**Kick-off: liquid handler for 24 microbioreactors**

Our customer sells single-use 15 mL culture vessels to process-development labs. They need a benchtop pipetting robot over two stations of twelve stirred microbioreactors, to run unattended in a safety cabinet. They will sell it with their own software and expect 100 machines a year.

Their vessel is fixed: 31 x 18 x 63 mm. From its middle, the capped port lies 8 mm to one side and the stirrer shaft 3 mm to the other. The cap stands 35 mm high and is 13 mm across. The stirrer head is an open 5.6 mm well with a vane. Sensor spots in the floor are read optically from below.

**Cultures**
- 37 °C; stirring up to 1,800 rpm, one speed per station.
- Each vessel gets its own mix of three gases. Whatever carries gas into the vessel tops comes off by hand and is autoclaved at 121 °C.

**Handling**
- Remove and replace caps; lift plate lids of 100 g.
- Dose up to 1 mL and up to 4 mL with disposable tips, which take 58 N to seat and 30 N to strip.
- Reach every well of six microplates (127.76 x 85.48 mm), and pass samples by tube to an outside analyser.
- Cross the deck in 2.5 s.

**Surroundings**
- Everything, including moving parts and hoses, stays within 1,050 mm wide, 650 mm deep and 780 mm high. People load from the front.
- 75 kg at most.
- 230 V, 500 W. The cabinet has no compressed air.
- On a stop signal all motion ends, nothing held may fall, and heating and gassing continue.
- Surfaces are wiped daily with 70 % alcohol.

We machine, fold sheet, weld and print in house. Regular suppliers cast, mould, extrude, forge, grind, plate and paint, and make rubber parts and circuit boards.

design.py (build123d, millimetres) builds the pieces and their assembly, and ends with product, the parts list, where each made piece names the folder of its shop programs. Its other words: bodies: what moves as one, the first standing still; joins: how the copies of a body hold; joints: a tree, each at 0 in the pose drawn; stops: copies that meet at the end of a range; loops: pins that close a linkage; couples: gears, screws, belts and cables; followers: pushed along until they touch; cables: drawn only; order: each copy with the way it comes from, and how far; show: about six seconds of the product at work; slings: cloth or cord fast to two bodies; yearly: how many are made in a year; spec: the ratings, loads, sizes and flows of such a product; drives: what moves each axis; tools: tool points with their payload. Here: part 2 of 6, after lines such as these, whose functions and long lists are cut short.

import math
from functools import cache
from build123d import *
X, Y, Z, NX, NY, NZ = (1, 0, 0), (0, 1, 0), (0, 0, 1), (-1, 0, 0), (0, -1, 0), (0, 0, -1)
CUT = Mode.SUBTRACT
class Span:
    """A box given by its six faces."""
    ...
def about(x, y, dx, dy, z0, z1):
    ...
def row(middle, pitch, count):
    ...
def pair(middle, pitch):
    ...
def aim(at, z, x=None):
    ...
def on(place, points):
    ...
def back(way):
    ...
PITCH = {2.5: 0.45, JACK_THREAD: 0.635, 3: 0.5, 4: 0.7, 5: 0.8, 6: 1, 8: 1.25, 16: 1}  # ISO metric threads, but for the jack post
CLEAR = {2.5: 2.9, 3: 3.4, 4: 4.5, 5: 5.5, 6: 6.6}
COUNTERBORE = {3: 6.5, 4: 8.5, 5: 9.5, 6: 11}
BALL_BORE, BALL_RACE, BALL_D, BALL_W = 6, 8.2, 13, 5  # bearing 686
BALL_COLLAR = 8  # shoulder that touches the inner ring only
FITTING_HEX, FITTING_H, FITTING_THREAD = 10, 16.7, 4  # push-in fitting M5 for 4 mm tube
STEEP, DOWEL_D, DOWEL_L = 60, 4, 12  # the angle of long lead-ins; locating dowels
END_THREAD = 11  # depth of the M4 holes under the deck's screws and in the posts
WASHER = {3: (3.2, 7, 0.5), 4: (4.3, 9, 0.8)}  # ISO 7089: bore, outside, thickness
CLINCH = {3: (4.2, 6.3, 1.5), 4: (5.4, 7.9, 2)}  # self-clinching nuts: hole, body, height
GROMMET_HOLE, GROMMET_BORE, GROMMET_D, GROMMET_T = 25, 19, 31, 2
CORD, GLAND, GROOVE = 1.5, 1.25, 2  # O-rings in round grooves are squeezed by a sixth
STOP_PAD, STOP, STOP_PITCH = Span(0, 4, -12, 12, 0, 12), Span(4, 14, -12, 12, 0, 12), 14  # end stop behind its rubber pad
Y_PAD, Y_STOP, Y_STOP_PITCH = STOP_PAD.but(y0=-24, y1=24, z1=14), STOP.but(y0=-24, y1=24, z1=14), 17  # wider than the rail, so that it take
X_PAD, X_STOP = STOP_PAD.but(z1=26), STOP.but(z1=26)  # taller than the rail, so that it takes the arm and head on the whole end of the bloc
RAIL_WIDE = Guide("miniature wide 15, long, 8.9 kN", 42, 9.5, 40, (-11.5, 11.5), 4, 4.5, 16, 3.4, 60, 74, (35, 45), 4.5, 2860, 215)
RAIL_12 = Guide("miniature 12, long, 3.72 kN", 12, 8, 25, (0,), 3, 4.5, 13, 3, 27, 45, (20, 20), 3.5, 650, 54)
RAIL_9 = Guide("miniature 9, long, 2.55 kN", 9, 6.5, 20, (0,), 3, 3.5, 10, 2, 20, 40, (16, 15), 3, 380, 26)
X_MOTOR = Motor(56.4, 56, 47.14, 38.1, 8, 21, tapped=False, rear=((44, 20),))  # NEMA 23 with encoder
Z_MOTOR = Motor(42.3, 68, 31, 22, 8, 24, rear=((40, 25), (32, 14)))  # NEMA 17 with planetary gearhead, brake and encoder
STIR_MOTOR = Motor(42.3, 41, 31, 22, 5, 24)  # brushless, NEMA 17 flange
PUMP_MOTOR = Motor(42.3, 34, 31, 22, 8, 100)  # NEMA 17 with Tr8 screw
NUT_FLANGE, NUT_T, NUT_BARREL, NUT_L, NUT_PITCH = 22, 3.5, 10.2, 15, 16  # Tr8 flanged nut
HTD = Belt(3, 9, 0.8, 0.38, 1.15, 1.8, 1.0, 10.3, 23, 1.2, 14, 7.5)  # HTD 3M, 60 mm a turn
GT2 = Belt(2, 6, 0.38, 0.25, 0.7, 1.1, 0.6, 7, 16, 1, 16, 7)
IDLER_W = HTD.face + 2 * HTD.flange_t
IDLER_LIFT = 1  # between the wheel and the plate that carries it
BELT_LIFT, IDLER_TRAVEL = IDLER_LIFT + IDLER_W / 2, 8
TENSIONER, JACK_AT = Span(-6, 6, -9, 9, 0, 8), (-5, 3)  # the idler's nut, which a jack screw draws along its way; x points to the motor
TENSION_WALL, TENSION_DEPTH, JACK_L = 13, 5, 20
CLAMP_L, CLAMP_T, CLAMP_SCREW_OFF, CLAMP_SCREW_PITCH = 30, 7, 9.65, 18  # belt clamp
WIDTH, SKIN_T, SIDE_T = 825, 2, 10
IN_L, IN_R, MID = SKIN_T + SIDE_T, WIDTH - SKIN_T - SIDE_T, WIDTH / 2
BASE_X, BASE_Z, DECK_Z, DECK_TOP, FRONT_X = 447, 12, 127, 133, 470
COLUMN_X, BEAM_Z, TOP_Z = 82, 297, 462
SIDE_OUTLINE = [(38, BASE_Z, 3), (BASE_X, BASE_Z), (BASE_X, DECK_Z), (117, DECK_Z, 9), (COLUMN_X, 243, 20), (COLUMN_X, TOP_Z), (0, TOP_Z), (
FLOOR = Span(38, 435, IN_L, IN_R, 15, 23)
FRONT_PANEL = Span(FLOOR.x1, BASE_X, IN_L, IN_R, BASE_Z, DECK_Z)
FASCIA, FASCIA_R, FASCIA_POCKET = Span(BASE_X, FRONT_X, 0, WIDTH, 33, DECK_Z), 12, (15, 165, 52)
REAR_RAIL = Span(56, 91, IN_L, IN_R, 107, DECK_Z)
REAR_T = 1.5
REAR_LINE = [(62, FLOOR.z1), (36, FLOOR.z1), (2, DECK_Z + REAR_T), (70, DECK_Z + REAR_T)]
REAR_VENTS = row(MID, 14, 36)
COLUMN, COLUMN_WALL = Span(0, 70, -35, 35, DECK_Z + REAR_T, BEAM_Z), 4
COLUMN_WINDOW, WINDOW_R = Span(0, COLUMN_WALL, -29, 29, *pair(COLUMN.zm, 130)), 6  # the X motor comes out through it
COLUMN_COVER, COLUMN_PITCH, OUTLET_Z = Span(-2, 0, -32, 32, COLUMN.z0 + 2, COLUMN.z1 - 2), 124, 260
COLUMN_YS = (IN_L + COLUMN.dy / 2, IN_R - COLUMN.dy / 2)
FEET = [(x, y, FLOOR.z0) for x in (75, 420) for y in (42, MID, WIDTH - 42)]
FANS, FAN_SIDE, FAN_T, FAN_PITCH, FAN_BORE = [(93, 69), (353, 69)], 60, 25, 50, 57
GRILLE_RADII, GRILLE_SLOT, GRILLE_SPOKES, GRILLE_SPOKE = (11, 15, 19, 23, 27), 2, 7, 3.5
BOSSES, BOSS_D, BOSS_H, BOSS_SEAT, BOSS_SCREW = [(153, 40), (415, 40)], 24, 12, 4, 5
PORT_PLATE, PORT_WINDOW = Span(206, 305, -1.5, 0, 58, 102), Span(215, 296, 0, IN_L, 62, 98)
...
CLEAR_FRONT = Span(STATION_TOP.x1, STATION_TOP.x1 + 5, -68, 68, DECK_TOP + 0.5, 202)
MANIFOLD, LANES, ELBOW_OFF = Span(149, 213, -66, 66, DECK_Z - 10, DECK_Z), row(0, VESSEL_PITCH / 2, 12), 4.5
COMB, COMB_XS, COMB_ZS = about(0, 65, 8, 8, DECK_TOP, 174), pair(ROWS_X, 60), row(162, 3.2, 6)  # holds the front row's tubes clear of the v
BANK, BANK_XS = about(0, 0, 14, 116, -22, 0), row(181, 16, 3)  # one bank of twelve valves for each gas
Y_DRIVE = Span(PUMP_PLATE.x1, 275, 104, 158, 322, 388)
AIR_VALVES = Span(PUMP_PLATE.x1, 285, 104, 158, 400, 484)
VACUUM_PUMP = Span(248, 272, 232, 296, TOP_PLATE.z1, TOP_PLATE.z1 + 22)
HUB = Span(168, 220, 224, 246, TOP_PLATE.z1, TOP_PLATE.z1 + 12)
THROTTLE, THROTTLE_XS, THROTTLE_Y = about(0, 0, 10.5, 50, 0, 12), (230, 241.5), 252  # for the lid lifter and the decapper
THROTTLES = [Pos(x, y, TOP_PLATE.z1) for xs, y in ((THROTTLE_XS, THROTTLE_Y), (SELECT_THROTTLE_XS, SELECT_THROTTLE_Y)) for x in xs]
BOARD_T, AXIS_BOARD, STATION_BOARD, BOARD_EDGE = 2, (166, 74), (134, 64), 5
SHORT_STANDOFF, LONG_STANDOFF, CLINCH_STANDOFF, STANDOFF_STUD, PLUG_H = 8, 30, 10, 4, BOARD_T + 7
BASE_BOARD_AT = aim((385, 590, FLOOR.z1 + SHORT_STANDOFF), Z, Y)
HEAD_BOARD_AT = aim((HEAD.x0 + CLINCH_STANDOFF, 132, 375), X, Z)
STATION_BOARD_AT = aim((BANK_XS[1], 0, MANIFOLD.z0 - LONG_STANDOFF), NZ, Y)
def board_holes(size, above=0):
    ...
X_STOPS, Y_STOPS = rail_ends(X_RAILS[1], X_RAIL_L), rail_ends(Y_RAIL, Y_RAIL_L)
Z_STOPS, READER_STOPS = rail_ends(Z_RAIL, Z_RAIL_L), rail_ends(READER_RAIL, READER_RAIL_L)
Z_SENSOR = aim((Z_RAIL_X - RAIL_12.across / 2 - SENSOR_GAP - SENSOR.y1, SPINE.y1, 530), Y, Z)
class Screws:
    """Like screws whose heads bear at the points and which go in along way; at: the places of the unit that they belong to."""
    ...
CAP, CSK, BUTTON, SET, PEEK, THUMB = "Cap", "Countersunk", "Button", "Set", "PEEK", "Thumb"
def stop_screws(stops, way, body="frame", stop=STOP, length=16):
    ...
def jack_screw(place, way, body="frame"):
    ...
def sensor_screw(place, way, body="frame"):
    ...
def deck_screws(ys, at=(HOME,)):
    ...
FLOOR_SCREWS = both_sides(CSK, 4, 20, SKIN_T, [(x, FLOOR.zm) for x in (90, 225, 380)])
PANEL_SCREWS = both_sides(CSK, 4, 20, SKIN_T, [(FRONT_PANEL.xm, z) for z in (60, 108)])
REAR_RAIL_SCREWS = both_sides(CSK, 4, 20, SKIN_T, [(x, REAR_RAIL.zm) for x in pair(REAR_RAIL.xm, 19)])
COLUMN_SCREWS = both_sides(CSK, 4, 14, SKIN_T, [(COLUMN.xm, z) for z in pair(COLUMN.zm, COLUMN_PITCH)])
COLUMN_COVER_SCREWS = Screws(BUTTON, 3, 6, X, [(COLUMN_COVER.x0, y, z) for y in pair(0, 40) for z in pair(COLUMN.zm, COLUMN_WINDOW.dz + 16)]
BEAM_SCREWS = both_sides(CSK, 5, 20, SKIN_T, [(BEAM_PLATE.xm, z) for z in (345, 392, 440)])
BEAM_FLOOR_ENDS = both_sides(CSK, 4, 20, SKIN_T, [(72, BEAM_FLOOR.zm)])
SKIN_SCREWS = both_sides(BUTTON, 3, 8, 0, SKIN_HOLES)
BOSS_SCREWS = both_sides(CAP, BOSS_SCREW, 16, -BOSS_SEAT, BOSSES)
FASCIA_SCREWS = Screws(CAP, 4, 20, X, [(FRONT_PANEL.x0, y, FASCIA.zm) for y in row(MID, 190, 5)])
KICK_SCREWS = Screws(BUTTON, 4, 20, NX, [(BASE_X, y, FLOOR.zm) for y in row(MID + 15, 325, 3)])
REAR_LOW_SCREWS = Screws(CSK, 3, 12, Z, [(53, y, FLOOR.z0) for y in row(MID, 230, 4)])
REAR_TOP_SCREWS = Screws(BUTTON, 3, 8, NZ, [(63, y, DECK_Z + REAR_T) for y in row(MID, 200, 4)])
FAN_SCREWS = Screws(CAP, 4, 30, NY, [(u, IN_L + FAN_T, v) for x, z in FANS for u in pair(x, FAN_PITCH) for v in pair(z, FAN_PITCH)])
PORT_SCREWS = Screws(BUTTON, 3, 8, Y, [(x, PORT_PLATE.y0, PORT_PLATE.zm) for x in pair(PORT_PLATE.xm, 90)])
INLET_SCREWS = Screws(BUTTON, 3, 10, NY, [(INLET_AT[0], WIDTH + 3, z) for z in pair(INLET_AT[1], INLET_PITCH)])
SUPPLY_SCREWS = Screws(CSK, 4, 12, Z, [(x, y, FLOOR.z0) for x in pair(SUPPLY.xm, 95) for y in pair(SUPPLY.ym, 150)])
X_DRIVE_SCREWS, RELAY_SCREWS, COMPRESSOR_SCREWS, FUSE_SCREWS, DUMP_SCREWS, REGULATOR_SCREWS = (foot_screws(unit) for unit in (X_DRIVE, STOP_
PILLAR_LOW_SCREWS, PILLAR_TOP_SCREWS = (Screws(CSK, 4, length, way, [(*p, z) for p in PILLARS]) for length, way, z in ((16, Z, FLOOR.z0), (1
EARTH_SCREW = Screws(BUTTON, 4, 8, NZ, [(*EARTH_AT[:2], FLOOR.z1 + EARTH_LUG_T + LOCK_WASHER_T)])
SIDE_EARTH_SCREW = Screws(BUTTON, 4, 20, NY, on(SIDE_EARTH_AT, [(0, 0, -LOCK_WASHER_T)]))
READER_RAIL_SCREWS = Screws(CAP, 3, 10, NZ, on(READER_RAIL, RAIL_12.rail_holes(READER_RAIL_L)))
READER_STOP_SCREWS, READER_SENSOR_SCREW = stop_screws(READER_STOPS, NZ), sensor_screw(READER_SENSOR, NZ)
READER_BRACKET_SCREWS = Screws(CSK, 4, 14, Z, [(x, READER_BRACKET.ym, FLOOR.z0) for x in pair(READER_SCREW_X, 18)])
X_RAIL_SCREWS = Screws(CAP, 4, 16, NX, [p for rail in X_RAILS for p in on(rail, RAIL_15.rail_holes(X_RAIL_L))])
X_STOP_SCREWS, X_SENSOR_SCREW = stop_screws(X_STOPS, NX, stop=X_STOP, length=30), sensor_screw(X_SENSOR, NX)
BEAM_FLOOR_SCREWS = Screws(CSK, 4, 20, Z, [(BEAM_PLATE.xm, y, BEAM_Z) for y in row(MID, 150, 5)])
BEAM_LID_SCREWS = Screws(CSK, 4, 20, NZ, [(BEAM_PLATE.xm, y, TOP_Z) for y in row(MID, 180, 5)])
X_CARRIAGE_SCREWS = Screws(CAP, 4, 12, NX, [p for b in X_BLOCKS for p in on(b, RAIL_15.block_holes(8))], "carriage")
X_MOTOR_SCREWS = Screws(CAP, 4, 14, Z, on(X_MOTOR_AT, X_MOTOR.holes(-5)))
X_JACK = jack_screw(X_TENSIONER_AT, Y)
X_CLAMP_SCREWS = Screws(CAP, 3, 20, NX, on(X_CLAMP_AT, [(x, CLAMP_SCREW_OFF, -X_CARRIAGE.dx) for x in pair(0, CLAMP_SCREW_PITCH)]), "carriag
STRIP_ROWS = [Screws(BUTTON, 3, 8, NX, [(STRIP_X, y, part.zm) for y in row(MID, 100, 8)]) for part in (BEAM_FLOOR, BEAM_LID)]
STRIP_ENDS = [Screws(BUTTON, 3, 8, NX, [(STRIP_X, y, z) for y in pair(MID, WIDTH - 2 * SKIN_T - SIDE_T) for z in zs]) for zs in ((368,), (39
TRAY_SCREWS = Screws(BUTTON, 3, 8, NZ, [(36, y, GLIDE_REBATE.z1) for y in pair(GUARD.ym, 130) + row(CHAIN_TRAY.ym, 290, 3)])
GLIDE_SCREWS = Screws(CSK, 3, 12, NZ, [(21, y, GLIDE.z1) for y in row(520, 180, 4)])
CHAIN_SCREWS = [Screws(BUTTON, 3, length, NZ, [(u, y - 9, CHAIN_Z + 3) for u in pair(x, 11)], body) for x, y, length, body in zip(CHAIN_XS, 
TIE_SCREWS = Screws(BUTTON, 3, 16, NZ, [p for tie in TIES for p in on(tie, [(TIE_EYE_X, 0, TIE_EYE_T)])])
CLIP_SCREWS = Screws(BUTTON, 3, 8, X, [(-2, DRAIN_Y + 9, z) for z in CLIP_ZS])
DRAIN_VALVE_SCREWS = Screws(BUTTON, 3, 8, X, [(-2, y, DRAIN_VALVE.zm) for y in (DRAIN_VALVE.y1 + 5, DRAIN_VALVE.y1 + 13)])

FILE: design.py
BRACKET_SCREWS = Screws(CAP, 4, 35, NX, [(BRACKET.x1 - 6, y, t.zm) for t in TONGUES for y in (BRACKET.y0 + 22, BRACKET.y1 - 8)], "carriage")
ARM_SCREWS = Screws(CAP, 5, 25, Y, [(x, ARM.y0 + 5.5, z) for x in (95, 112) for z in pair(ARM_ROOT.zm, 69)], "carriage")
Y_RAIL_SCREWS = Screws(CAP, 4, 12, NY, on(Y_RAIL, RAIL_WIDE.rail_holes(Y_RAIL_L)), "carriage")
Y_STOP_SCREWS = Screws(CSK, 4, 25, NY, [p for s in Y_STOPS for p in on(s, [(Y_STOP.xm, y, Y_STOP.z1) for y in row(0, Y_STOP_PITCH, 3)])], "carriage")
SPINE_SCREWS = Screws(CAP, 4, 10, NY, on(Y_BLOCK, RAIL_WIDE.block_holes(6)), "head")
FORCER_SCREWS = Screws(CSK, 4, 16, NY, [(x, SPINE.y1, z) for x in (200, 272) for z in pair(FORCER.zm, 12)], "head")
READ_HEAD_SCREWS = Screws(CSK, 3, 14, NY, [(x, SPINE.y1, READ_HEAD.zm) for x in pair(READ_HEAD.xm, 16)], "head")
Z_RAIL_SCREWS = Screws(CAP, 3, 10, NY, on(Z_RAIL, RAIL_12.rail_holes(Z_RAIL_L)), "head")
Z_STOP_SCREWS, Z_SENSOR_SCREW = stop_screws(Z_STOPS, NY, "head"), sensor_screw(Z_SENSOR, NY, "head")
Z_MOTOR_SCREWS = Screws(CSK, 3, 14, NY, on(Z_MOTOR_AT, Z_MOTOR.holes(SPINE.dy)), "head")
Z_IDLER_SCREW = Screws(CAP, 4, 30, NY, on(Z_IDLER_AT, [(0, 0, IDLER_LIFT + IDLER_W)]), "head")
Z_JACK = jack_screw(Z_TENSIONER_AT, Z, "head")
Z_PULLEY_AT = Z_MOTOR_AT * Pos(0, 0, SPINE.dy + BELT_LIFT - HTD.middle)
Z_PULLEY_SCREW = Screws(SET, 3, 3, NZ, on(Z_PULLEY_AT, [(Z_MOTOR.shaft / 2 + 2.5, 0, HTD.hub_l / 2)]), "Z rotor")
Z_PLATE_SCREWS = Screws(CAP, 3, 8, NY, on(Z_BLOCK, RAIL_12.block_holes(5)), "Z slide")
Z_CLAMP_SCREWS = Screws(CAP, 3, 14, NX, on(Z_CLAMP_AT, [(x, CLAMP_SCREW_OFF, CLAMP_T) for x in pair(0, CLAMP_SCREW_PITCH)]), "Z slide")
SELECTOR_SCREWS = Screws(CSK, 3, 12, Y, [(SELECT_OFF, Z_PLATE.y0 - PIPETTE_Y, z) for z in (10, 60)], "Z slide", PIPETTES)
HOLDER_SCREWS = Screws(CSK, 3, 8, NY, [(SELECT_OFF, HOLDER_FLANGE.y1, z) for z in (20, 35)], "pipette {}", PIPETTES)
MANDREL_SCREW = Screws(SET, 3, 4, NY, [(0, MANDREL_R + 4, MANDREL_HOLDER.zm)], "pipette {}", PIPETTES)
TOP_SCREWS = Screws(CAP, 4, 16, NZ, [(x, SPINE.ym, TOP_PLATE.z1) for x in row(203, 19, 3)], "head")
PUMP_PLATE_SCREWS = Screws(CAP, 4, 16, NZ, [(PUMP_PLATE.xm, y, TOP_PLATE.z1) for y in pair(PUMP_Y, 44)], "head")
TOOL_PLATE_SCREWS = Screws(CAP, 4, 16, NZ, [(TOOL_PLATE.xm, y, TOP_PLATE.z1) for y in pair(TOOL_PLATE.ym, 32)], "head")
PUMP_FOOT_SCREWS = Screws(CSK, 3, 16, NX, [(PUMP_PLATE.x1, y, PUMP_FOOT.zm + 1) for y in pair(PUMP_Y, 50)], "head")
PUMP_MOTOR_SCREWS = Screws(CSK, 3, 12, NZ, on(PUMP_MOTOR_AT, PUMP_MOTOR.holes(PUMP_FOOT.dz)), "head")
PUMP_RAIL_SCREWS = Screws(CAP, 3, 8, X, on(PUMP_RAIL, RAIL_9.rail_holes(PUMP_RAIL_L)), "head")
YOKE_SCREWS = Screws(CAP, 3, 20, X, on(PUMP_BLOCK, RAIL_9.block_holes(17.5)), "yoke")
PUMP_NUT_SCREWS = Screws(CAP, 3, 10, NZ, on(PUMP_NUT_AT, [(x, 0, NUT_T) for x in pair(0, NUT_PITCH)]), "yoke")
PISTON_SCREWS = Screws(CAP, 3, 20, Z, [(PUMP_X, y, YOKE.z1 - 14) for y in PISTON_YS], "yoke")
BARREL_SCREWS = Screws(CSK, 4, 16, NX, [(PUMP_PLATE.x1, y, z) for y in pair(PUMP_Y, 20) for z in (BARREL.z0 + 12, BARREL.z1 - 12)], "head")
Y_DRIVE_SCREWS = Screws(CAP, 3, 8, NX, [(PUMP_PLATE.x1 + 3, PUMP_Y + 18, z) for z in pair(Y_DRIVE.zm, Y_DRIVE.dz - 10)], "head")
AIR_VALVE_SCREWS = Screws(CAP, 3, 8, NX, [(PUMP_PLATE.x1 + 3, PUMP_Y + 21, z) for z in pair(AIR_VALVES.zm, AIR_VALVES.dz - 10)], "head")
VACUUM_SCREWS = Screws(CAP, 3, 8, NZ, [(VACUUM_PUMP.x1 + 4, y, VACUUM_PUMP.z0 + 3) for y in pair(VACUUM_PUMP.ym, 24)], "head")
HUB_SCREWS = Screws(CAP, 3, 20, NZ, [(x, HUB.ym, HUB.z1) for x in pair(HUB.xm, HUB.dx - 8)], "head")
THROTTLE_SCREWS = Screws(CAP, 3, 20, NZ, [(0, 0, THROTTLE.z1)], "head", THROTTLES)
TOOL_SHELF_SCREWS = Screws(CAP, 3, 16, Z, [(TOOL_PLATE.xm, y, TOOL_SHELF.z0) for y in (303, 330)], "head")
LID_BLOCK_SCREWS = Screws(CAP, 3, 6, NX, on(LID_BLOCK, RAIL_9.block_holes(3.5)), "head")
CAP_BLOCK_SCREWS = Screws(CAP, 3, 6, X, on(CAP_BLOCK, RAIL_9.block_holes(3.5)), "head")
LID_POST_SCREWS = Screws(CAP, 3, 8, NX, on(LID_POST, RAIL_9.rail_holes(POST_L)[:2]), "lifter")
CAP_POST_SCREWS = Screws(CAP, 3, 8, X, on(CAP_POST, RAIL_9.rail_holes(POST_L)[:2]), "decapper")
LID_PLUG = Screws(SET, 6, 6, NY, [(SUCKER_X, LID_BAR.y1, LID_BAR.zm)], "lifter")
GRIPPER_SCREWS = Screws(CAP, 4, 14, NZ, [(CAP_ROD_X, y, CAP_FOOT.z1) for y in pair(CAP_FOOT.ym, GRIPPER_PITCH)], "decapper")
FINGER_SCREWS = Screws(CSK, 3, 10, Z, [(0, y, FINGER.z0) for y in FINGER_HOLES], "jaw {}", JAWS)
BACK_SCREWS = Screws(BUTTON, 4, 10, X, [(HEAD.x0, SPINE.ym, z) for z in (315, 520)], "head")
BACK_TOP_SCREWS = Screws(BUTTON, 4, 10, X, [(HEAD.x0, y, TOP_PLATE.zm) for y in (125, 243)], "head")
HEAD_TRAY_SCREWS = Screws(BUTTON, 3, 5, X, [(HEAD.x0, y, TRAY_FLANGE.z1 - 7) for y in row(TRAY_FLANGE.ym, 62, 3)], "head")
CHAIN_SHELF_SCREWS = Screws(BUTTON, 3, 5, X, [(HEAD.x0 - BACK_T, y, CHAIN_SHELF.z0 + 6) for y in pair(CHAIN_SHELF.ym, 66)], "head")
HEAD_BOARD_SCREWS = Screws(BUTTON, 3, 6, NX, on(HEAD_BOARD_AT, board_holes(AXIS_BOARD, BOARD_T)), "head")
COVER_SCREWS = [Screws(PEEK, 4, 6, way, [(COVER_SCREW_X, y, z) for z in zs], "head") for way, y, zs in zip((Y, NY), (HEAD.y0, HEAD.y1), COVER_SCREW_ZS)]
LEFT_DECK_SCREWS, RIGHT_DECK_SCREWS = deck_screws((34, 140)), deck_screws((520, 656, 791))
STATION_SCREWS = deck_screws(pair(0, 130), STATIONS)
POST_FOOT_SCREWS = Screws(CSK, 4, 16, Z, [(POST.xm, y, DECK_Z) for y in pair(POST.ym, 36)])
SHELF_SCREWS = Screws(CSK, 4, 20, NZ, [(POST.xm, y, SHELF.z1) for y in pair(POST.ym, 36)])
FORK_SCREWS = Screws(CSK, 3, 12, NZ, [(x, 78, SHELF.z1) for x in pair(FORK.xm, 18)])
STEM_SCREW = Screws(CSK, 4, 16, Z, [(*CUP_AT, DECK_Z)])
POST_LOW_SCREWS = Screws(CSK, 4, 14, Z, [(*p, DECK_Z) for p in STATION_POSTS], at=STATIONS)
POST_TOP_SCREWS = Screws(CSK, 4, 25, NZ, [(*p, STATION_TOP.z1) for p in STATION_POSTS], at=STATIONS)
HEAT_BLOCK_SCREWS = Screws(CSK, 4, 12, Z, [(ROWS_X, -2, DECK_Z), *((x, CUTOUT_AT[1], DECK_Z) for x in pair(ROWS_X, 56))], at=STATIONS)
COMB_SCREWS = Screws(CSK, 3, 14, Z, [(x, COMB.ym, DECK_Z) for x in COMB_XS], at=STATIONS)
CUTOUT_SCREWS = Screws(BUTTON, 3, 6, NZ, [(x, CUTOUT_AT[1], HEAT_BLOCK.z1 + 1) for x in pair(ROWS_X, CUTOUT_PITCH)], at=STATIONS)
STIR_MOTOR_AT = aim((CRANK_XS[0], 0, DECK_Z), Z, X)
STIR_MOTOR_SCREWS = Screws(CSK, 3, 10, NZ, on(STIR_MOTOR_AT, STIR_MOTOR.holes(STATION_PLATE.dz)), at=STATIONS)
MANIFOLD_SCREWS = Screws(CSK, 4, 14, NZ, [(x, y, DECK_TOP) for x in (166, 196) for y in pair(0, 120)], at=STATIONS)
BANK_SCREWS = Screws(CAP, 3, 20, Z, [(x, y, MANIFOLD.z0 - 15.5) for x in BANK_XS for y in pair(0, 76)], at=STATIONS)
STATION_BOARD_SCREWS = Screws(BUTTON, 3, 6, Z, on(STATION_BOARD_AT, board_holes(STATION_BOARD, BOARD_T)), at=STATIONS)
BANK_PORT_Z = MANIFOLD.z0 - 11
BANK_PLUGS = Screws(SET, 5, 5, Y, [(x, BANK.y0, BANK_PORT_Z) for x in BANK_XS], at=STATIONS)
CRANK_SCREWS = [Screws(BUTTON, 3, 6, NZ, [(x + CRANK, 0, DRIVE_PLATE.z0 + BALL_W + WASHER[3][2])], body, STATIONS) for x, body in zip(CRANK_XS, ("crank {}", "follower {}"))]
STIR_PULLEY_SCREWS = [Screws(SET, 3, 4, NX, [(x + JOURNAL_FLAT + 4, 0, STIR_PULLEY_Z + GT2.hub_l / 2)], body, STATIONS) for x, body in zip(CRANK_XS, ("crank {}", "follower {}"))]
COUPLING_SCREWS = Screws(SET, 3, 4, NX, [(CRANK_XS[0] + STIR_MOTOR.shaft / 2 + 3.5, 0, COUPLING[1] + 4), (CRANK_XS[0] + JOURNAL_FLAT + 4, 0, COUPLING[2] - 4)], "crank {}", STATIONS)
SCREEN_Z = STATION_TOP.zm - 0.5

DRIVE_COVER_SCREWS = Screws(BUTTON, 3, 8, X, [(STATION_TOP.x0 - BACK_T, y, SCREEN_Z) for y in row(0, 50, 3)], at=STATIONS)
CLEAR_SIDE_SCREWS = [Screws(BUTTON, 3, 8, way, [(x, y, SCREEN_Z) for x in pair(CLEAR_SIDE.xm, 70)], at=STATIONS) for way, y in zip((Y, NY), pair(0, STATION_TOP.dy + 2 * CLEAR_SIDE.dy))]
FRONT_KNOBS = Screws(THUMB, 4, 10, NX, [(CLEAR_FRONT.x1, y, SCREEN_Z) for y in pair(0, 57)], at=STATIONS)
GALLERY_PLUGS = [Screws(SET, 3, 4, way, [(x, y, GALLERY_Z) for y in VESSEL_YS], at=STATIONS) for way, x in ((X, CLAMP_PLATE.x0), (NX, CLAMP_PLATE.x1))]


# ================================================================ features
def plane(along, at):
    return {X: Plane.YZ.offset(at), Y: Plane.XZ.offset(-at), Z: Plane.XY.offset(at)}[along]


def prism(corners, along, lo, hi, mode=Mode.ADD):
    """Extrudes an outline; a corner's third number is its radius."""
    points = [c[:2] for c in corners]
    turning = sum(a[0] * b[1] - a[1] * b[0] for a, b in zip(points, points[1:] + points[:1]))
    with BuildSketch(plane(along, lo)) as outline:
        Polygon(*(points if turning > 0 else points[::-1]), align=None)
        for u, v, r in (c for c in corners if len(c) > 2 and c[2]):
            fillet(outline.vertices().sort_by_distance((u, v, 0))[0], r)
    extrude(outline.sketch, hi - lo, dir=along, mode=mode)


def block(s, r=0, along=Z, mode=Mode.ADD):
    """A box whose edges along one axis have the radius r."""
    u0, u1, v0, v1, lo, hi = {X: (s.y0, s.y1, s.z0, s.z1, s.x0, s.x1), Y: (s.x0, s.x1, s.z0, s.z1, s.y0, s.y1), Z: (s.x0, s.x1, s.y0, s.y1, s.z0, s.z1)}[along]
    prism([(u0, v0, r), (u1, v0, r), (u1, v1, r), (u0, v1, r)], along, lo, hi, mode)


def slots(places, length, width, along, lo, hi, turn=0):
    with BuildSketch(plane(along, lo)) as outline:
        with Locations(*places):
            SlotOverall(length, width, rotation=turn)
    extrude(outline.sketch, hi - lo, dir=along, mode=CUT)


def fold(line, t, r, along, lo, hi):
    """Sheet of thickness t to the right of the line, bent at each corner with the inner radius r."""
    ways = [(Vector(*b) - Vector(*a)).normalized() for a, b in zip(line, line[1:])]
    near, far = [], []
    for p, a, b in zip(line, [ways[0], *ways], [*ways, ways[-1]]):
        turn = a.cross(b).Z
        q = Vector(*p) + Vector(a.Y + b.Y, -a.X - b.X) * (t / (1 + a.dot(b)))
        near.append((*p, 0 if abs(turn) < 1e-9 else r + t * (turn < 0)))
        far.append((q.X, q.Y, 0 if abs(turn) < 1e-9 else r + t * (turn > 0)))
    prism(near + far[::-1], along, lo, hi)


def turned(profile, mode=Mode.ADD):
    """Revolves corners (r, z) about the z axis; a corner's third number is its radius."""
    with BuildSketch(Plane.XZ) as section:
        Polygon(*[c[:2] for c in profile], align=None)
        for u, v, r in (c for c in profile if len(c) > 2):
            fillet(section.vertices().sort_by_distance((u, v, 0))[0], r)
    revolve(section.sketch, Axis.Z, mode=mode)


def pegs(points, way, d, length, mode=Mode.ADD):
    with Locations(*[aim(p, way) for p in points]):
        Cylinder(d / 2, length, align=(Align.CENTER, Align.CENTER, Align.MIN), mode=mode)


def bore(points, way, d, depth):
    pegs(points, way, d, depth, CUT)


def cone_depth(across, angle):
    return across / math.tan(math.radians(angle / 2))


def cones(points, way, d0, d1, angle=90):
    """Countersinks, from d0 at the points to d1."""
    with Locations(*[aim(p, way) for p in points]):
        Cone(d0 / 2, d1 / 2, cone_depth((d0 - d1) / 2, angle), align=(Align.CENTER, Align.CENTER, Align.MIN), mode=CUT)


def seat(points, way, d, depth):
    """A bore for a bearing, pin or pilot, with its lead-in."""
    bore(points, way, d, depth)
    cones(points, way, d + 0.6, d)


def thread(points, way, d, depth):
    """A blind tapped hole; its core is drilled two pitches further."""
    bore(points, way, d, depth)
    bore(points, way, round(d - PITCH[d], 1), depth + 2 * PITCH[d])


def passing(*sets, sunk=0):
    """Clearance holes with their countersinks, or with counterbores that reach back by sunk."""
    for s in sets:
        bore(s.points, s.way, CLEAR[s.d], s.length)
        if s.kind == CSK:
            cones(s.points, s.way, 2.24 * s.d, CLEAR[s.d])
        if sunk:
            bore(s.points, back(s.way), COUNTERBORE[s.d], sunk)


def tapped(*sets):
    for s in sets:
        thread(s.points, s.way, s.d, s.length + 1.5 * PITCH[s.d])


def tapped_through(*sets):
    for s in sets:
        bore(s.points, s.way, s.d, s.length + 8)


def clinched(*sets):
    """Holes for the clinch nuts that the screws go into."""
    for s in sets:
        bore(s.points, s.way, CLINCH[s.d][0], s.length)


def ring_groove(d, z):
    """For an O-ring that seals in a bore of diameter d."""
    low, high = pair(z, GROOVE)
    turned([(d / 2 - GLAND, low), (d, low), (d, high), (d / 2 - GLAND, high)], CUT)


def tension_way(place, length):
    """The recess behind an idler: it guides the tensioner, ends in the jack screw's wall, and runs out of the plate at its other end."""
    with BuildSketch(Plane(place)) as outline:
        with Locations((TENSION_WALL - length / 2, 0)):
            RectangleRounded(length, TENSIONER.dy + 0.2, 3.2)
    extrude(outline.sketch, TENSION_DEPTH, mode=CUT)


def hexagon(flats, z0, z1, mode=Mode.ADD):
    with BuildSketch(Plane.XY.offset(z0)) as outline:
        RegularPolygon(flats / 2, 6, major_radius=False)
    extrude(outline.sketch, z1 - z0, mode=mode)


# ================================================================ base
def side_plate(side):
    """What both side plates have; side 0 is the left one."""
    y = (SKIN_T, IN_R)[side]
    prism(SIDE_OUTLINE, Y, y, y + SIDE_T)
    passing(*[s[side] for s in (FLOOR_SCREWS, PANEL_SCREWS, REAR_RAIL_SCREWS, COLUMN_SCREWS, BEAM_SCREWS, BEAM_FLOOR_ENDS)])
    tapped_through(SKIN_SCREWS[side], BOSS_SCREWS[side])
    tapped(*STRIP_ENDS)


def inlet_opening():
    block(Span(*pair(INLET_AT[0], INLET_CUT[0]), IN_R, WIDTH, *pair(INLET_AT[1], INLET_CUT[1])), 2, Y, CUT)


def port_openings():
    block(PORT_WINDOW, 4, Y, CUT)
    block(DRAIN_OPENING, 3.2, Y, CUT)


def make_left_plate():
    with BuildPart() as p:
        side_plate(0)
        port_openings()
        bore([(x, 0, z) for x, z in FANS], Y, FAN_BORE, IN_L)
        bore(X_JACK.points, NY, 5.5, X_IDLER_Y)  # for the key that tensions the X belt
        tapped_through(FAN_SCREWS, PORT_SCREWS)
    return p.part


def make_right_plate():
    with BuildPart() as p:
        side_plate(1)
        inlet_opening()
        bore([(x, IN_R, z) for x, z in GAS_INLETS], Y, 5, SIDE_T)
        tapped_through(INLET_SCREWS)
        passing(SIDE_EARTH_SCREW)
    return p.part


def make_left_skin():
    step = 360 / GRILLE_SPOKES
    with BuildPart() as p:
        prism(SIDE_OUTLINE, Y, 0, SKIN_T)
        with BuildSketch(plane(Y, 0)):  # fan grilles, one spoke pointing down
            with Locations(*FANS):
                for r in GRILLE_RADII:
                    gap = math.degrees(math.asin((GRILLE_SPOKE + GRILLE_SLOT) / 2 / r))
                    with BuildLine(mode=Mode.PRIVATE) as arc:
                        CenterArc((0, 0), r, gap - 90, step - 2 * gap)
                    with PolarLocations(0, GRILLE_SPOKES):
                        SlotArc(arc.edge(), GRILLE_SLOT)
        extrude(amount=SKIN_T, dir=Y, mode=CUT)
        port_openings()
        passing(SKIN_SCREWS[0], BOSS_SCREWS[0], PORT_SCREWS)
    return p.part


def make_right_skin():
    with BuildPart() as p:
        prism(SIDE_OUTLINE, Y, WIDTH - SKIN_T, WIDTH)
        inlet_opening()
        bore([(x, WIDTH, z) for x, z in GAS_INLETS], NY, 15, SKIN_T)
        passing(SKIN_SCREWS[1], BOSS_SCREWS[1], INLET_SCREWS, SIDE_EARTH_SCREW)
    return p.part


BOSS_PROFILE = [(BOSS_D / 2, 0), (BOSS_D / 2, BOSS_H - 1), (BOSS_D / 2 - 1, BOSS_H)]


def make_boss():
    with BuildPart() as p:
        turned([(0, 0), *BOSS_PROFILE, (0, BOSS_H)])
        with Locations((0, 0, BOSS_H)):
            CounterBoreHole(CLEAR[BOSS_SCREW] / 2, COUNTERBORE[BOSS_SCREW] / 2, BOSS_H - BOSS_SEAT)
    return p.part


JACK_POSTS = [(DSUB_X, PORT_PLATE.y0, z) for z in pair(PORT_PLATE.zm, DSUB_PITCH)]


def make_port_plate():
    y, z = PORT_PLATE.y0, PORT_PLATE.zm
    (rear, front), long = pair(DSUB_X, DSUB_CUT[0]), DSUB_CUT[1] / 2 + 0.4
    short = long - DSUB_CUT[0] * math.tan(math.radians(DSUB_SLANT))
    with BuildPart() as p:
        block(PORT_PLATE, 4, Y)
        prism([(rear, z - long, 2.5), (front, z - short, 2.5), (front, z + short, 2.5), (rear, z + long, 2.5)], Y, y, 0, CUT)
        bore(JACK_POSTS, Y, 3.1, PORT_PLATE.dy)
        bore([(ROUND_X, y, z)], Y, 16.2, PORT_PLATE.dy)
        slots([(x, z) for x in USB_XS], USB.dy + USB_PLAY, USB.dx + USB_PLAY, Y, y, 0, 90)
        passing(PORT_SCREWS)
    return p.part


def make_floor():
    with BuildPart() as p:
        block(FLOOR)
        bore(FEET, Z, 6, FLOOR.dz)
        passing(REAR_LOW_SCREWS, SUPPLY_SCREWS, READER_BRACKET_SCREWS, PILLAR_LOW_SCREWS)
        tapped_through(X_DRIVE_SCREWS, RELAY_SCREWS, COMPRESSOR_SCREWS, FUSE_SCREWS, DUMP_SCREWS, REGULATOR_SCREWS, READER_RAIL_SCREWS, READER_STOP_SCREWS, READER_SENSOR_SCREW, EARTH_SCREW)
        bore(on(BASE_BOARD_AT, board_holes(AXIS_BOARD, -SHORT_STANDOFF)), NZ, 3, FLOOR.dz)
        tapped(*FLOOR_SCREWS, KICK_SCREWS)
    return p.part


def make_front_panel():
    with BuildPart() as p:
        block(FRONT_PANEL)
        passing(FASCIA_SCREWS, KICK_SCREWS)
        tapped(*PANEL_SCREWS)
    return p.part


def make_fascia():
    with BuildPart() as p:
        block(FASCIA)
        fillet([e for e in p.edges() if e.center().X > FASCIA.x0 + 1 and e.center().Z < FASCIA.z1 - 1], FASCIA_R)
        depth, length, height = FASCIA_POCKET
        for y in row(MID, 190, 4):  # pockets in its back
            block(Span(FASCIA.x0, FASCIA.x0 + depth, *pair(y, length), *pair(FASCIA.zm, height)), 11, X, CUT)
        tapped(FASCIA_SCREWS)
        thread([(DECK_SCREW_XS[1], y, DECK_Z) for y in deck_screw_ys()], NZ, 4, END_THREAD)
    return p.part


def deck_screw_ys():
    return sorted({round(place.position.Y, 2) for s in (LEFT_DECK_SCREWS, RIGHT_DECK_SCREWS, STATION_SCREWS) for place in s.places()})


def make_rear_rail():
    with BuildPart() as p:
        block(REAR_RAIL)
        tapped(*REAR_RAIL_SCREWS, REAR_TOP_SCREWS)
        thread([(DECK_SCREW_XS[0], y, DECK_Z) for y in deck_screw_ys()], NZ, 4, END_THREAD)
    return p.part


def make_rear_panel():
    with BuildPart() as p:
        fold(REAR_LINE, REAR_T, 2, Y, IN_L + 0.3, IN_R - 0.3)
        for y in COLUMN_YS:  # cable ways into the columns
            block(about(32, y, 36, 44, DECK_Z - 1, DECK_TOP), 6, Z, CUT)
        low, high = (Vector(x, 0, z) for x, z in REAR_LINE[1:3])
        with BuildSketch(Plane((low + high) / 2, x_dir=Y, z_dir=Vector(Y).cross(high - low))):
            with Locations(*[(y, 0) for y in REAR_VENTS]):
                SlotOverall(50, 4, rotation=90)
        extrude(amount=2 * REAR_T, both=True, mode=CUT)
        clinched(REAR_LOW_SCREWS)
        passing(REAR_TOP_SCREWS)
    return p.part


def make_column():
    with BuildPart() as p:
        block(COLUMN, COLUMN_WALL + 1)
        block(about(COLUMN.xm, 0, COLUMN.dx - 2 * COLUMN_WALL, COLUMN.dy - 2 * COLUMN_WALL, COLUMN.z0, COLUMN.z1), 1, Z, CUT)
        bore([(COLUMN.xm, COLUMN.y0, z) for z in pair(COLUMN.zm, COLUMN_PITCH)], Y, 4, COLUMN_WALL)
        block(COLUMN_WINDOW, WINDOW_R, X, CUT)
        tapped_through(COLUMN_COVER_SCREWS)
    return p.part


def column_cover():
    block(COLUMN_COVER, 3, X)
    passing(COLUMN_COVER_SCREWS)


def make_column_cover():
    with BuildPart() as p:
        column_cover()
    return p.part


def make_outlet_cover():
    with BuildPart() as p:
        column_cover()
        bore([(COLUMN_COVER.x0, 0, OUTLET_Z)], X, GROMMET_HOLE, COLUMN_COVER.dx)
    return p.part


# ================================================================ deck
def holder_pins(x, y):
    return [(x, v, DECK_TOP) for v in pair(y, HOLDER_PIN_PITCH)]


def pin_seats(points):
    seat(points, NZ, PIN_D - 0.02, PIN_SEAT)


def post_profile(d, length):
    return [(d / 2 - 0.4, 0), (d / 2, 0.4), (d / 2, length - 0.4), (d / 2 - 0.4, length)]


def post(d, length):
    with BuildPart() as p:
        turned([(0, 0), *post_profile(d, length), (0, length)])
        thread([(0, 0, 0)], Z, 4, END_THREAD)
        thread([(0, 0, length)], NZ, 4, END_THREAD)
    return p.part


PILLAR_H = DECK_Z - FLOOR.z1


def make_deck_pillar():
    return post(PILLAR_D, PILLAR_H)


def make_left_deck():
    with BuildPart() as p:
        edge, inner = PLACE_PITCH - DECK_GAP, IN_L + 0.5
        prism([(DECK_REAR, inner), (DECK_NOTCH, inner, 4), (DECK_NOTCH, 0, 4), (FRONT_X, 0, FASCIA_R), (FRONT_X, edge), (DECK_REAR, edge)], Z, DECK_Z, DECK_TOP)
        passing(LEFT_DECK_SCREWS, PILLAR_TOP_SCREWS, POST_FOOT_SCREWS, STEM_SCREW)
        pin_seats([(*BIN_PIN, DECK_TOP)])
        bore([(*CUP_TUBE_HOLE, DECK_Z)], Z, 6.6, STATION_PLATE.dz)
    return p.part


def make_right_deck():
    with BuildPart() as p:
        edge, inner = 3 * PLACE_PITCH + DECK_GAP, IN_R - 0.5
        prism([(DECK_REAR, inner), (DECK_NOTCH, inner, 4), (DECK_NOTCH, WIDTH, 4), (FRONT_X, WIDTH, FASCIA_R), (FRONT_X, edge), (DECK_REAR, edge)], Z, DECK_Z, DECK_TOP)
        passing(RIGHT_DECK_SCREWS)
        pin_seats([pin for x, y in HOLDERS[2:] for pin in holder_pins(x, y)])
    return p.part


NEST = about(0, 0, *PLATE_NEST, HOLDER_FLOOR, HOLDER.z1)


def make_holder():
    top, low = HOLDER.z1, HOLDER.z1 - cone_depth(HOLDER_LEAD_IN, STEEP)
    with BuildPart() as p:
        block(HOLDER, 4)
        block(NEST, mode=CUT)
        pegs([(x, y, HOLDER_FLOOR) for x in pair(0, NEST.dx - 3) for y in pair(0, NEST.dy - 3)], Z, 7, NEST.dz, CUT)  # corner reliefs
        block(about(0, 0, HOLDER.dx, 2 * HOLDER_POSTS[0], HOLDER_FLOOR + 3, top), mode=CUT)
        with Locations(*[(x, y, top) for x in pair(0, HOLDER.dx) for y in pair(0, HOLDER.dy)]):  # notches between the end walls and the side posts
            Box(HOLDER.dx - HOLDER_WALL, HOLDER.dy - 2 * HOLDER_POSTS[1], 2 * HOLDER_NOTCH, mode=CUT)
        for half, along, reach in ((NEST.x1, Y, NEST.y1), (NEST.y1, X, NEST.x1)):  # lead-ins
            prism([(-half, low), (half, low), (half + HOLDER_LEAD_IN, top), (-half - HOLDER_LEAD_IN, top)], along, -reach, reach, CUT)
        slots([(x, 0) for x in row(0, 8.5, 8)], 112, 3.5, Z, HOLDER_FLOOR - 1, HOLDER_FLOOR, 90)  # ribbed floor
        seat([(0, y, 0) for y in pair(0, HOLDER_PIN_PITCH)], Z, PIN_D + 0.2, HOLDER_FLOOR)
    return p.part


def make_stripper_post():
    with BuildPart() as p:
        block(POST, 1)
        tapped(POST_FOOT_SCREWS, SHELF_SCREWS)
    return p.part


def make_stripper_shelf():
    s = SHELF
    with BuildPart() as p:
        prism([(s.x0, s.y0, 3), (s.x1, s.y0, 3), (s.x1, SHELF_NOSE_Y, 3), (FORK.x0 - 14, s.y1, 10), (s.x0, s.y1, 3)], Z, s.z0, s.z1)
        chamfer(p.edges().group_by(Axis.Z)[-1], SHELF_BEVEL)
        prism([(SHELF_TAPER_X, s.z0), (s.x1, s.z0), (s.x1, s.z1 - SHELF_TIP)], Y, s.y0, s.y1, CUT)
        block(Span(FORK.x0 - 0.3, FORK.x1 + 0.3, FORK.y0 - 0.3, FORK.y1, s.z0, FORK.z1), 5.2, Z, CUT)
        passing(SHELF_SCREWS, FORK_SCREWS)
    return p.part


def make_stripper_fork():
    with BuildPart() as p:
        block(FORK, 5)
        for x, width in FORK_SLOTS:
            slots([(x + FORK.dx / 2, FORK_Y)], FORK.dx + width, width, Z, FORK.z0, FORK.z1)
        tapped_through(FORK_SCREWS)
    return p.part


STEM_H, CUP_H = CUP_Z - DECK_TOP, CUP_TOP - CUP_Z
SPIGOT_R, SPIGOT_RING_Z = CUP_SPIGOT[0] / 2 - 0.05, STEM_H + 2.5  # the cup is pushed over an O-ring, and pulls off for cleaning
STEM_PROFILE = [(STEM_FOOT_D / 2 - 0.5, 0), (STEM_FOOT_D / 2, 0.5), (STEM_FOOT_D / 2, STEM_FOOT_H), (STEM_D / 2, STEM_FOOT_H), (STEM_D / 2, STEM_H),
                (SPIGOT_R, STEM_H), (SPIGOT_R, STEM_H + CUP_SPIGOT[1] - 1), (SPIGOT_R - 0.5, STEM_H + CUP_SPIGOT[1] - 0.2)]
CUP_PROFILE = [(CUP_D / 2 - 0.5, 0), (CUP_D / 2, 0.5), (CUP_D / 2, CUP_H - 0.5), (CUP_D / 2 - 0.5, CUP_H)]


def make_cup_stem():
    top = STEM_PROFILE[-1][1]
    with BuildPart() as p:
        turned([(0, 0), *STEM_PROFILE, (0, top)])
        ring_groove(CUP_SPIGOT[0], SPIGOT_RING_Z)
        bore([(0, 0, top)], NZ, STEM_BORE, top - (STEM_PORT_Z - DECK_TOP) + 4)
        thread([(0, 0, 0)], Z, 4, END_THREAD)
        block(Span(-STEM_D, -STEM_FLAT, -STEM_D, STEM_D, *pair(STEM_PORT_Z - DECK_TOP, STEM_FLAT_W)), mode=CUT)  # for the drain fitting
        bore([(-STEM_FLAT, 0, STEM_PORT_Z - DECK_TOP)], X, 4.2, STEM_FLAT)
        bore([(-STEM_FLAT, 0, STEM_PORT_Z - DECK_TOP)], X, 5, 6)
    return p.part


def make_sample_cup():
    with BuildPart() as p:
        turned([(0, 0), *CUP_PROFILE, (0, CUP_H)])
        bore([(0, 0, CUP_H)], NZ, CUP_D - 2 * CUP_WALL, CUP_H - CUP_FLOOR)
        seat([(0, 0, 0)], Z, *CUP_SPIGOT)
        bore([(0, 0, 0)], Z, STEM_BORE, CUP_H)
    return p.part


# ================================================================ beam and X axis
def make_beam_plate():
    with BuildPart() as p:
        block(BEAM_PLATE)
        block(RAIL_SHOULDER)
        tapped(X_RAIL_SCREWS, X_STOP_SCREWS, X_SENSOR_SCREW, CLIP_SCREWS, DRAIN_VALVE_SCREWS, BEAM_FLOOR_SCREWS, BEAM_LID_SCREWS, *BEAM_SCREWS)
    return p.part


def make_beam_floor():
    with BuildPart() as p:
        block(BEAM_FLOOR)
        seat(on(X_MOTOR_AT, [(0, 0, 0)]), Z, X_MOTOR.pilot + 0.1, BEAM_FLOOR.dz)
        slots([(X_BELT_X, X_IDLER_Y)], CLEAR[4] + IDLER_TRAVEL, CLEAR[4], Z, BEAM_Z, BEAM_FLOOR.z1, 90)
        tension_way(X_TENSIONER_AT, 50)
        bore([(*X_SENSOR_HOLE, BEAM_Z)], Z, 5.5, BEAM_FLOOR.dz)  # the home sensor's lead
        passing(BEAM_FLOOR_SCREWS)
        tapped_through(X_MOTOR_SCREWS)
        tapped(*BEAM_FLOOR_ENDS, STRIP_ROWS[0])
    return p.part


def make_beam_lid():
    with BuildPart() as p:
        block(BEAM_LID)
        passing(BEAM_LID_SCREWS)
        tapped_through(TRAY_SCREWS, GLIDE_SCREWS, CHAIN_SCREWS[0], TIE_SCREWS)
        tapped(STRIP_ROWS[1])
    return p.part


def make_lower_strip():
    with BuildPart() as p:
        block(STRIPS[0])
        passing(STRIP_ROWS[0], STRIP_ENDS[0])
    return p.part


def make_middle_strip():
    with BuildPart() as p:
        block(STRIPS[1])
        passing(STRIP_ENDS[1])
    return p.part


def make_upper_strip():
    with BuildPart() as p:
        block(STRIPS[2])
        passing(STRIP_ROWS[1], STRIP_ENDS[2])
    return p.part


def channel(s):
    """A foot on the beam, a wall behind the chain and a lip turned back and down."""
    fold([(s.x1, s.z0), (TRAY_WALL_X, s.z0), (TRAY_WALL_X, s.z1), (s.x0, s.z1), (s.x0, s.z1 - TRAY_LIP)], TRAY_T, TRAY_T, Y, s.y0, s.y1)
    passing(TRAY_SCREWS)


def make_chain_tray():
    with BuildPart() as p:
        channel(CHAIN_TRAY)
        passing(GLIDE_SCREWS)
    return p.part


def make_glide_strip():
    with BuildPart() as p:
        block(GLIDE, 3)
        block(GLIDE_REBATE, mode=CUT)
        block(TIE_GROOVE, mode=CUT)
        bore(TRAY_SCREWS.points, Z, COUNTERBORE[TRAY_SCREWS.d], GLIDE.dz)  # round their heads
        passing(GLIDE_SCREWS, CHAIN_SCREWS[0], TIE_SCREWS)
    return p.part


def make_cable_guard():
    with BuildPart() as p:
        channel(GUARD)
        passing(CHAIN_SCREWS[0])
        bore([(TRAY_WALL_X, *TRAY_HOLE)], X, GROMMET_HOLE, TRAY_T)
    return p.part


def make_x_carriage():
    c, t = X_CARRIAGE, X_TAB
    with BuildPart() as p:
        prism([(c.y0, c.z1, 3), (c.y0, c.z0, 3), (t.y0, c.z0, 6), (t.y0, t.z0, 2), (t.y1, t.z0, 2), (t.y1, c.z0, 6), (c.y1, c.z0, 3), (c.y1, c.z1, 3)], X, c.x0, c.x1)
        for tongue in TONGUES:
            block(tongue)
        passing(X_CARRIAGE_SCREWS, sunk=c.dx)
        passing(X_CLAMP_SCREWS)
        seat(BRACKET_DOWELS, NX, DOWEL_D - 0.02, DOWEL_L / 2)
        tapped(BRACKET_SCREWS)
    return p.part

def belt_clamp():
    """A toothed jaw over the belt, and a heel beside it."""
    edge, ground = HTD.width / 2, HTD.backing + HTD.land
    block(Span(-CLAMP_L / 2, CLAMP_L / 2, -edge - 0.5, 14, 0, CLAMP_T))
    block(Span(-CLAMP_L, CLAMP_L, -CLAMP_L, edge + 0.2, 0, ground + 0.02), mode=CUT)
    block(Span(-CLAMP_L, CLAMP_L, edge + 0.1, edge + 2.3, 0, ground + HTD.depth + 0.1), mode=CUT)
    for x in row(0, HTD.pitch, 11):
        block(about(x, 0, HTD.root + 0.1, 2 * edge + 2, 0, ground + HTD.depth + 0.1), mode=CUT)


def make_x_clamp():
    with BuildPart() as p:
        belt_clamp()
        bore([(x, CLAMP_SCREW_OFF, 0) for x in pair(0, CLAMP_SCREW_PITCH)], Z, 3, CLAMP_T)
    return p.part


def make_z_clamp():
    with BuildPart() as p:
        belt_clamp()
        bore([(x, CLAMP_SCREW_OFF, 0) for x in pair(0, CLAMP_SCREW_PITCH)], Z, CLEAR[3], CLAMP_T)
    return p.part


SLEEVE_COLLAR = IDLER_LIFT + IDLER_W - 2 * BALL_W
SLEEVE_PROFILE = [(BALL_COLLAR / 2, 0), (BALL_COLLAR / 2, SLEEVE_COLLAR), (BALL_BORE / 2, SLEEVE_COLLAR), (BALL_BORE / 2, SLEEVE_COLLAR + 2 * BALL_W - 0.5), (BALL_BORE / 2 - 0.3, SLEEVE_COLLAR + 2 * BALL_W - 0.2)]
SLEEVE_BORE, BALL_SEAT = 4.1, BALL_D - 0.01


def make_tensioner():
    with BuildPart() as p:
        block(TENSIONER)
        bore([(0, 0, 0)], Z, 4, TENSIONER.dz)
        bore([(TENSIONER.x0, *JACK_AT)], X, 3, TENSIONER.dx)
    return p.part


def make_idler_sleeve():
    with BuildPart() as p:
        turned([(SLEEVE_BORE / 2, 0), *SLEEVE_PROFILE, (SLEEVE_BORE / 2, SLEEVE_PROFILE[-1][1])])
    return p.part


def stop_block(s, d, ys):
    with BuildPart() as p:
        block(s)
        with Locations(*[(s.xm, y, s.z1) for y in ys]):
            CounterSinkHole(CLEAR[d] / 2, 1.12 * d, counter_sink_angle=90)
    return p.part


def make_end_stop():
    return stop_block(STOP, 3, pair(0, STOP_PITCH))


def make_x_stop():
    return stop_block(X_STOP, 3, pair(0, STOP_PITCH))


def make_y_stop():
    return stop_block(Y_STOP, 4, row(0, Y_STOP_PITCH, 3))


def pad(s):
    with BuildPart() as p:
        block(s, 1, X)
    return p.part


def make_stop_pad():
    return pad(STOP_PAD)


def make_x_pad():
    return pad(X_PAD)


def make_y_pad():
    return pad(Y_PAD)


# ================================================================ arm
def make_arm_bracket():
    with BuildPart() as p:
        block(BRACKET, 2, X)
        passing(BRACKET_SCREWS, sunk=6)
        tapped(ARM_SCREWS)
        seat(ARM_DOWELS, Y, PIN_D - 0.02, ARM_DOWEL_L / 2)
        seat(BRACKET_DOWELS, X, DOWEL_D + 0.02, DOWEL_L / 2 + 1)
    return p.part


def make_arm():
    a, r = ARM, ARM_ROOT
    with BuildPart() as p:
        prism([(r.x0, r.z0), (r.x1, r.z0), (r.x1, a.z0, 3.5), (a.x1, a.z0, 3), (a.x1, a.z1, 3), (r.x1 + 20, a.z1, 30), (r.x1, r.z1, 30), (r.x0, r.z1)], Y, a.y0, a.y1)
        block(about(TRACK.xm, TRACK.ym, TRACK.dx + TRACK_END_PLAY, TRACK.dy + TRACK_SIDE_PLAY, TRACK.z0, TRACK.z1), 3.5, Z, CUT)
        passing(ARM_SCREWS, sunk=6)
        seat(ARM_DOWELS, NY, PIN_D + 0.02, ARM_DOWEL_L / 2 + 1)
        tapped(Y_RAIL_SCREWS, Y_STOP_SCREWS)
    return p.part


# ================================================================ head
def make_spine():
    s, (x, z) = SPINE, (Z_BELT_X, Z_MOTOR_Z)
    with BuildPart() as p:
        block(s)
        seat([(x, s.y0, z)], Y, Z_MOTOR.pilot + 0.1, s.dy)
        block(s.but(x0=x - 3.5, x1=x + 3.5, z0=z), mode=CUT)  # lets a key reach the pulley's set screw
        slots([(x, Z_IDLER_Z)], CLEAR[4] + IDLER_TRAVEL, CLEAR[4], Y, s.y0, s.y1, 90)
        tension_way(Z_TENSIONER_AT, 35)
        seat(TOP_DOWELS, NZ, DOWEL_D - 0.02, DOWEL_L / 2)
        block(s.but(x0=178, x1=206, z0=452, z1=505), 7, Y, CUT)  # way for hoses and leads
        passing(SPINE_SCREWS, sunk=4)
        passing(FORCER_SCREWS, READ_HEAD_SCREWS, Z_MOTOR_SCREWS)
        tapped_through(Z_RAIL_SCREWS, Z_STOP_SCREWS, Z_SENSOR_SCREW)
        tapped(TOP_SCREWS, BACK_SCREWS)
    return p.part


def make_top_plate():
    t = TOP_PLATE
    with BuildPart() as p:
        prism([(t.x0, t.y0 + 2, 3), (t.x1, t.y0 + 2, 8), (t.x1, t.y1, 8), (TOOL_PLATE.x0 - 1, t.y1, 3), (TOOL_PLATE.x0 - 1, 250, 7), (t.x0, 250, 3)], Z, t.z0, t.z1)
        block(t.but(x0=180, x1=236, y0=106, y1=198), 7, Z, CUT)  # the pump's tubes rise through this window
        block(t.but(x0=254, x1=282, y0=165, y1=200), 7, Z, CUT)  # the air lines through this one
        block(t.but(x0=235, x1=282, y0=310, y1=338), 3.5, Z, CUT)  # the decapper's post and lines through this one
        passing(TOP_SCREWS, PUMP_PLATE_SCREWS, TOOL_PLATE_SCREWS)
        seat(TOP_DOWELS, Z, DOWEL_D + 0.02, t.dz)
        tapped_through(VACUUM_SCREWS, HUB_SCREWS)
        bore([place.position for place in THROTTLES], NZ, THROTTLE_SCREWS.d, t.dz)
        tapped(BACK_TOP_SCREWS)
    return p.part


def make_z_plate():
    s, rib = Z_PLATE, Z_RIB
    with BuildPart() as p:
        prism([(s.x0, s.z0, 3), (s.x1, s.z0), (s.x1, rib.z1), (rib.x0, rib.z1 + s.x1 - rib.x0, 8), (rib.x0, s.z1, 3), (s.x0, s.z1, 3)], Y, s.y0, s.y1)
        block(rib)
        passing(Z_PLATE_SCREWS, sunk=3)
        points = [point for place in PIPETTES for point in on(place, SELECTOR_SCREWS.points)]
        bore(points, Y, CLEAR[3], s.dy)
        cones(points, Y, 2.24 * 3, CLEAR[3])
        tapped(Z_CLAMP_SCREWS)
    return p.part


def make_mandrel_holder():
    with BuildPart() as p:
        block(MANDREL_HOLDER)
        block(HOLDER_FLANGE)
        seat([(0, 0, 0)], Z, MANDREL_SEAT, MANDREL_HOLDER.z1)
        passing(HOLDER_SCREWS)
        bore(on(Pos(0, 1, 0), MANDREL_SCREW.points), NY, MANDREL_SCREW.d, MANDREL_HOLDER.y1)
    return p.part


def mandrel(cone):
    with BuildPart() as p:
        turned([(MANDREL_BORE / 2, -MANDREL_L), *cone, (cone[-1][0], 0), *MANDREL_STEM, (MANDREL_BORE / 2, MANDREL_TOP)])
        thread([(0, 0, MANDREL_TOP)], NZ, 5, FITTING_THREAD + 2)
    return p.part


def make_small_mandrel():
    return mandrel(MANDREL_SMALL)


def make_large_mandrel():
    return mandrel(MANDREL_LARGE)


def make_pump_plate():
    with BuildPart() as p:
        block(PUMP_PLATE)
        passing(PUMP_FOOT_SCREWS, BARREL_SCREWS)
        tapped_through(PUMP_RAIL_SCREWS, Y_DRIVE_SCREWS, AIR_VALVE_SCREWS)
        tapped(PUMP_PLATE_SCREWS)
    return p.part


def make_pump_foot():
    with BuildPart() as p:
        block(PUMP_FOOT)
        seat([(PUMP_X, PUMP_Y, PUMP_FOOT.z0)], Z, PUMP_MOTOR.pilot + 0.1, PUMP_FOOT.dz)
        passing(PUMP_MOTOR_SCREWS)
        tapped(PUMP_FOOT_SCREWS)
    return p.part


def make_yoke():
    with BuildPart() as p:
        block(YOKE, 2)
        seat([(PUMP_X, PUMP_Y, YOKE.z1)], NZ, NUT_BARREL + 0.1, YOKE.dz)
        passing(YOKE_SCREWS, PISTON_SCREWS, sunk=YOKE.dz)
        tapped(PUMP_NUT_SCREWS)
    return p.part


def make_barrel():
    with BuildPart() as p:
        block(BARREL)
        for y, d in zip(PISTON_YS, PISTON_BORES):
            bore([(PUMP_X, y, BARREL.z0)], Z, d + 0.02, BARREL_DEPTH)
            cones([(PUMP_X, y, BARREL.z0)], Z, d + 1.2, d + 0.02, STEEP)  # leads the O-ring in
            bore([(PUMP_X, y, BARREL.z1)], NZ, 4.2, BARREL.dz)
            bore([(PUMP_X, y, BARREL.z1)], NZ, 5, FITTING_THREAD + 2)
        tapped(BARREL_SCREWS)
    return p.part


PISTON_RING_Z = PISTON_L - PISTON_LAND - GROOVE / 2


def piston_profile(d):
    r = d / 2 - PISTON_PLAY
    return [(r, 0), (r, PISTON_L - 0.4), (r - 0.4, PISTON_L)]


def piston(d):
    with BuildPart() as p:
        turned([(0, 0), *piston_profile(d), (0, PISTON_L)])
        ring_groove(d, PISTON_RING_Z)
        thread([(0, 0, 0)], Z, 3, PISTON_THREAD)
    return p.part
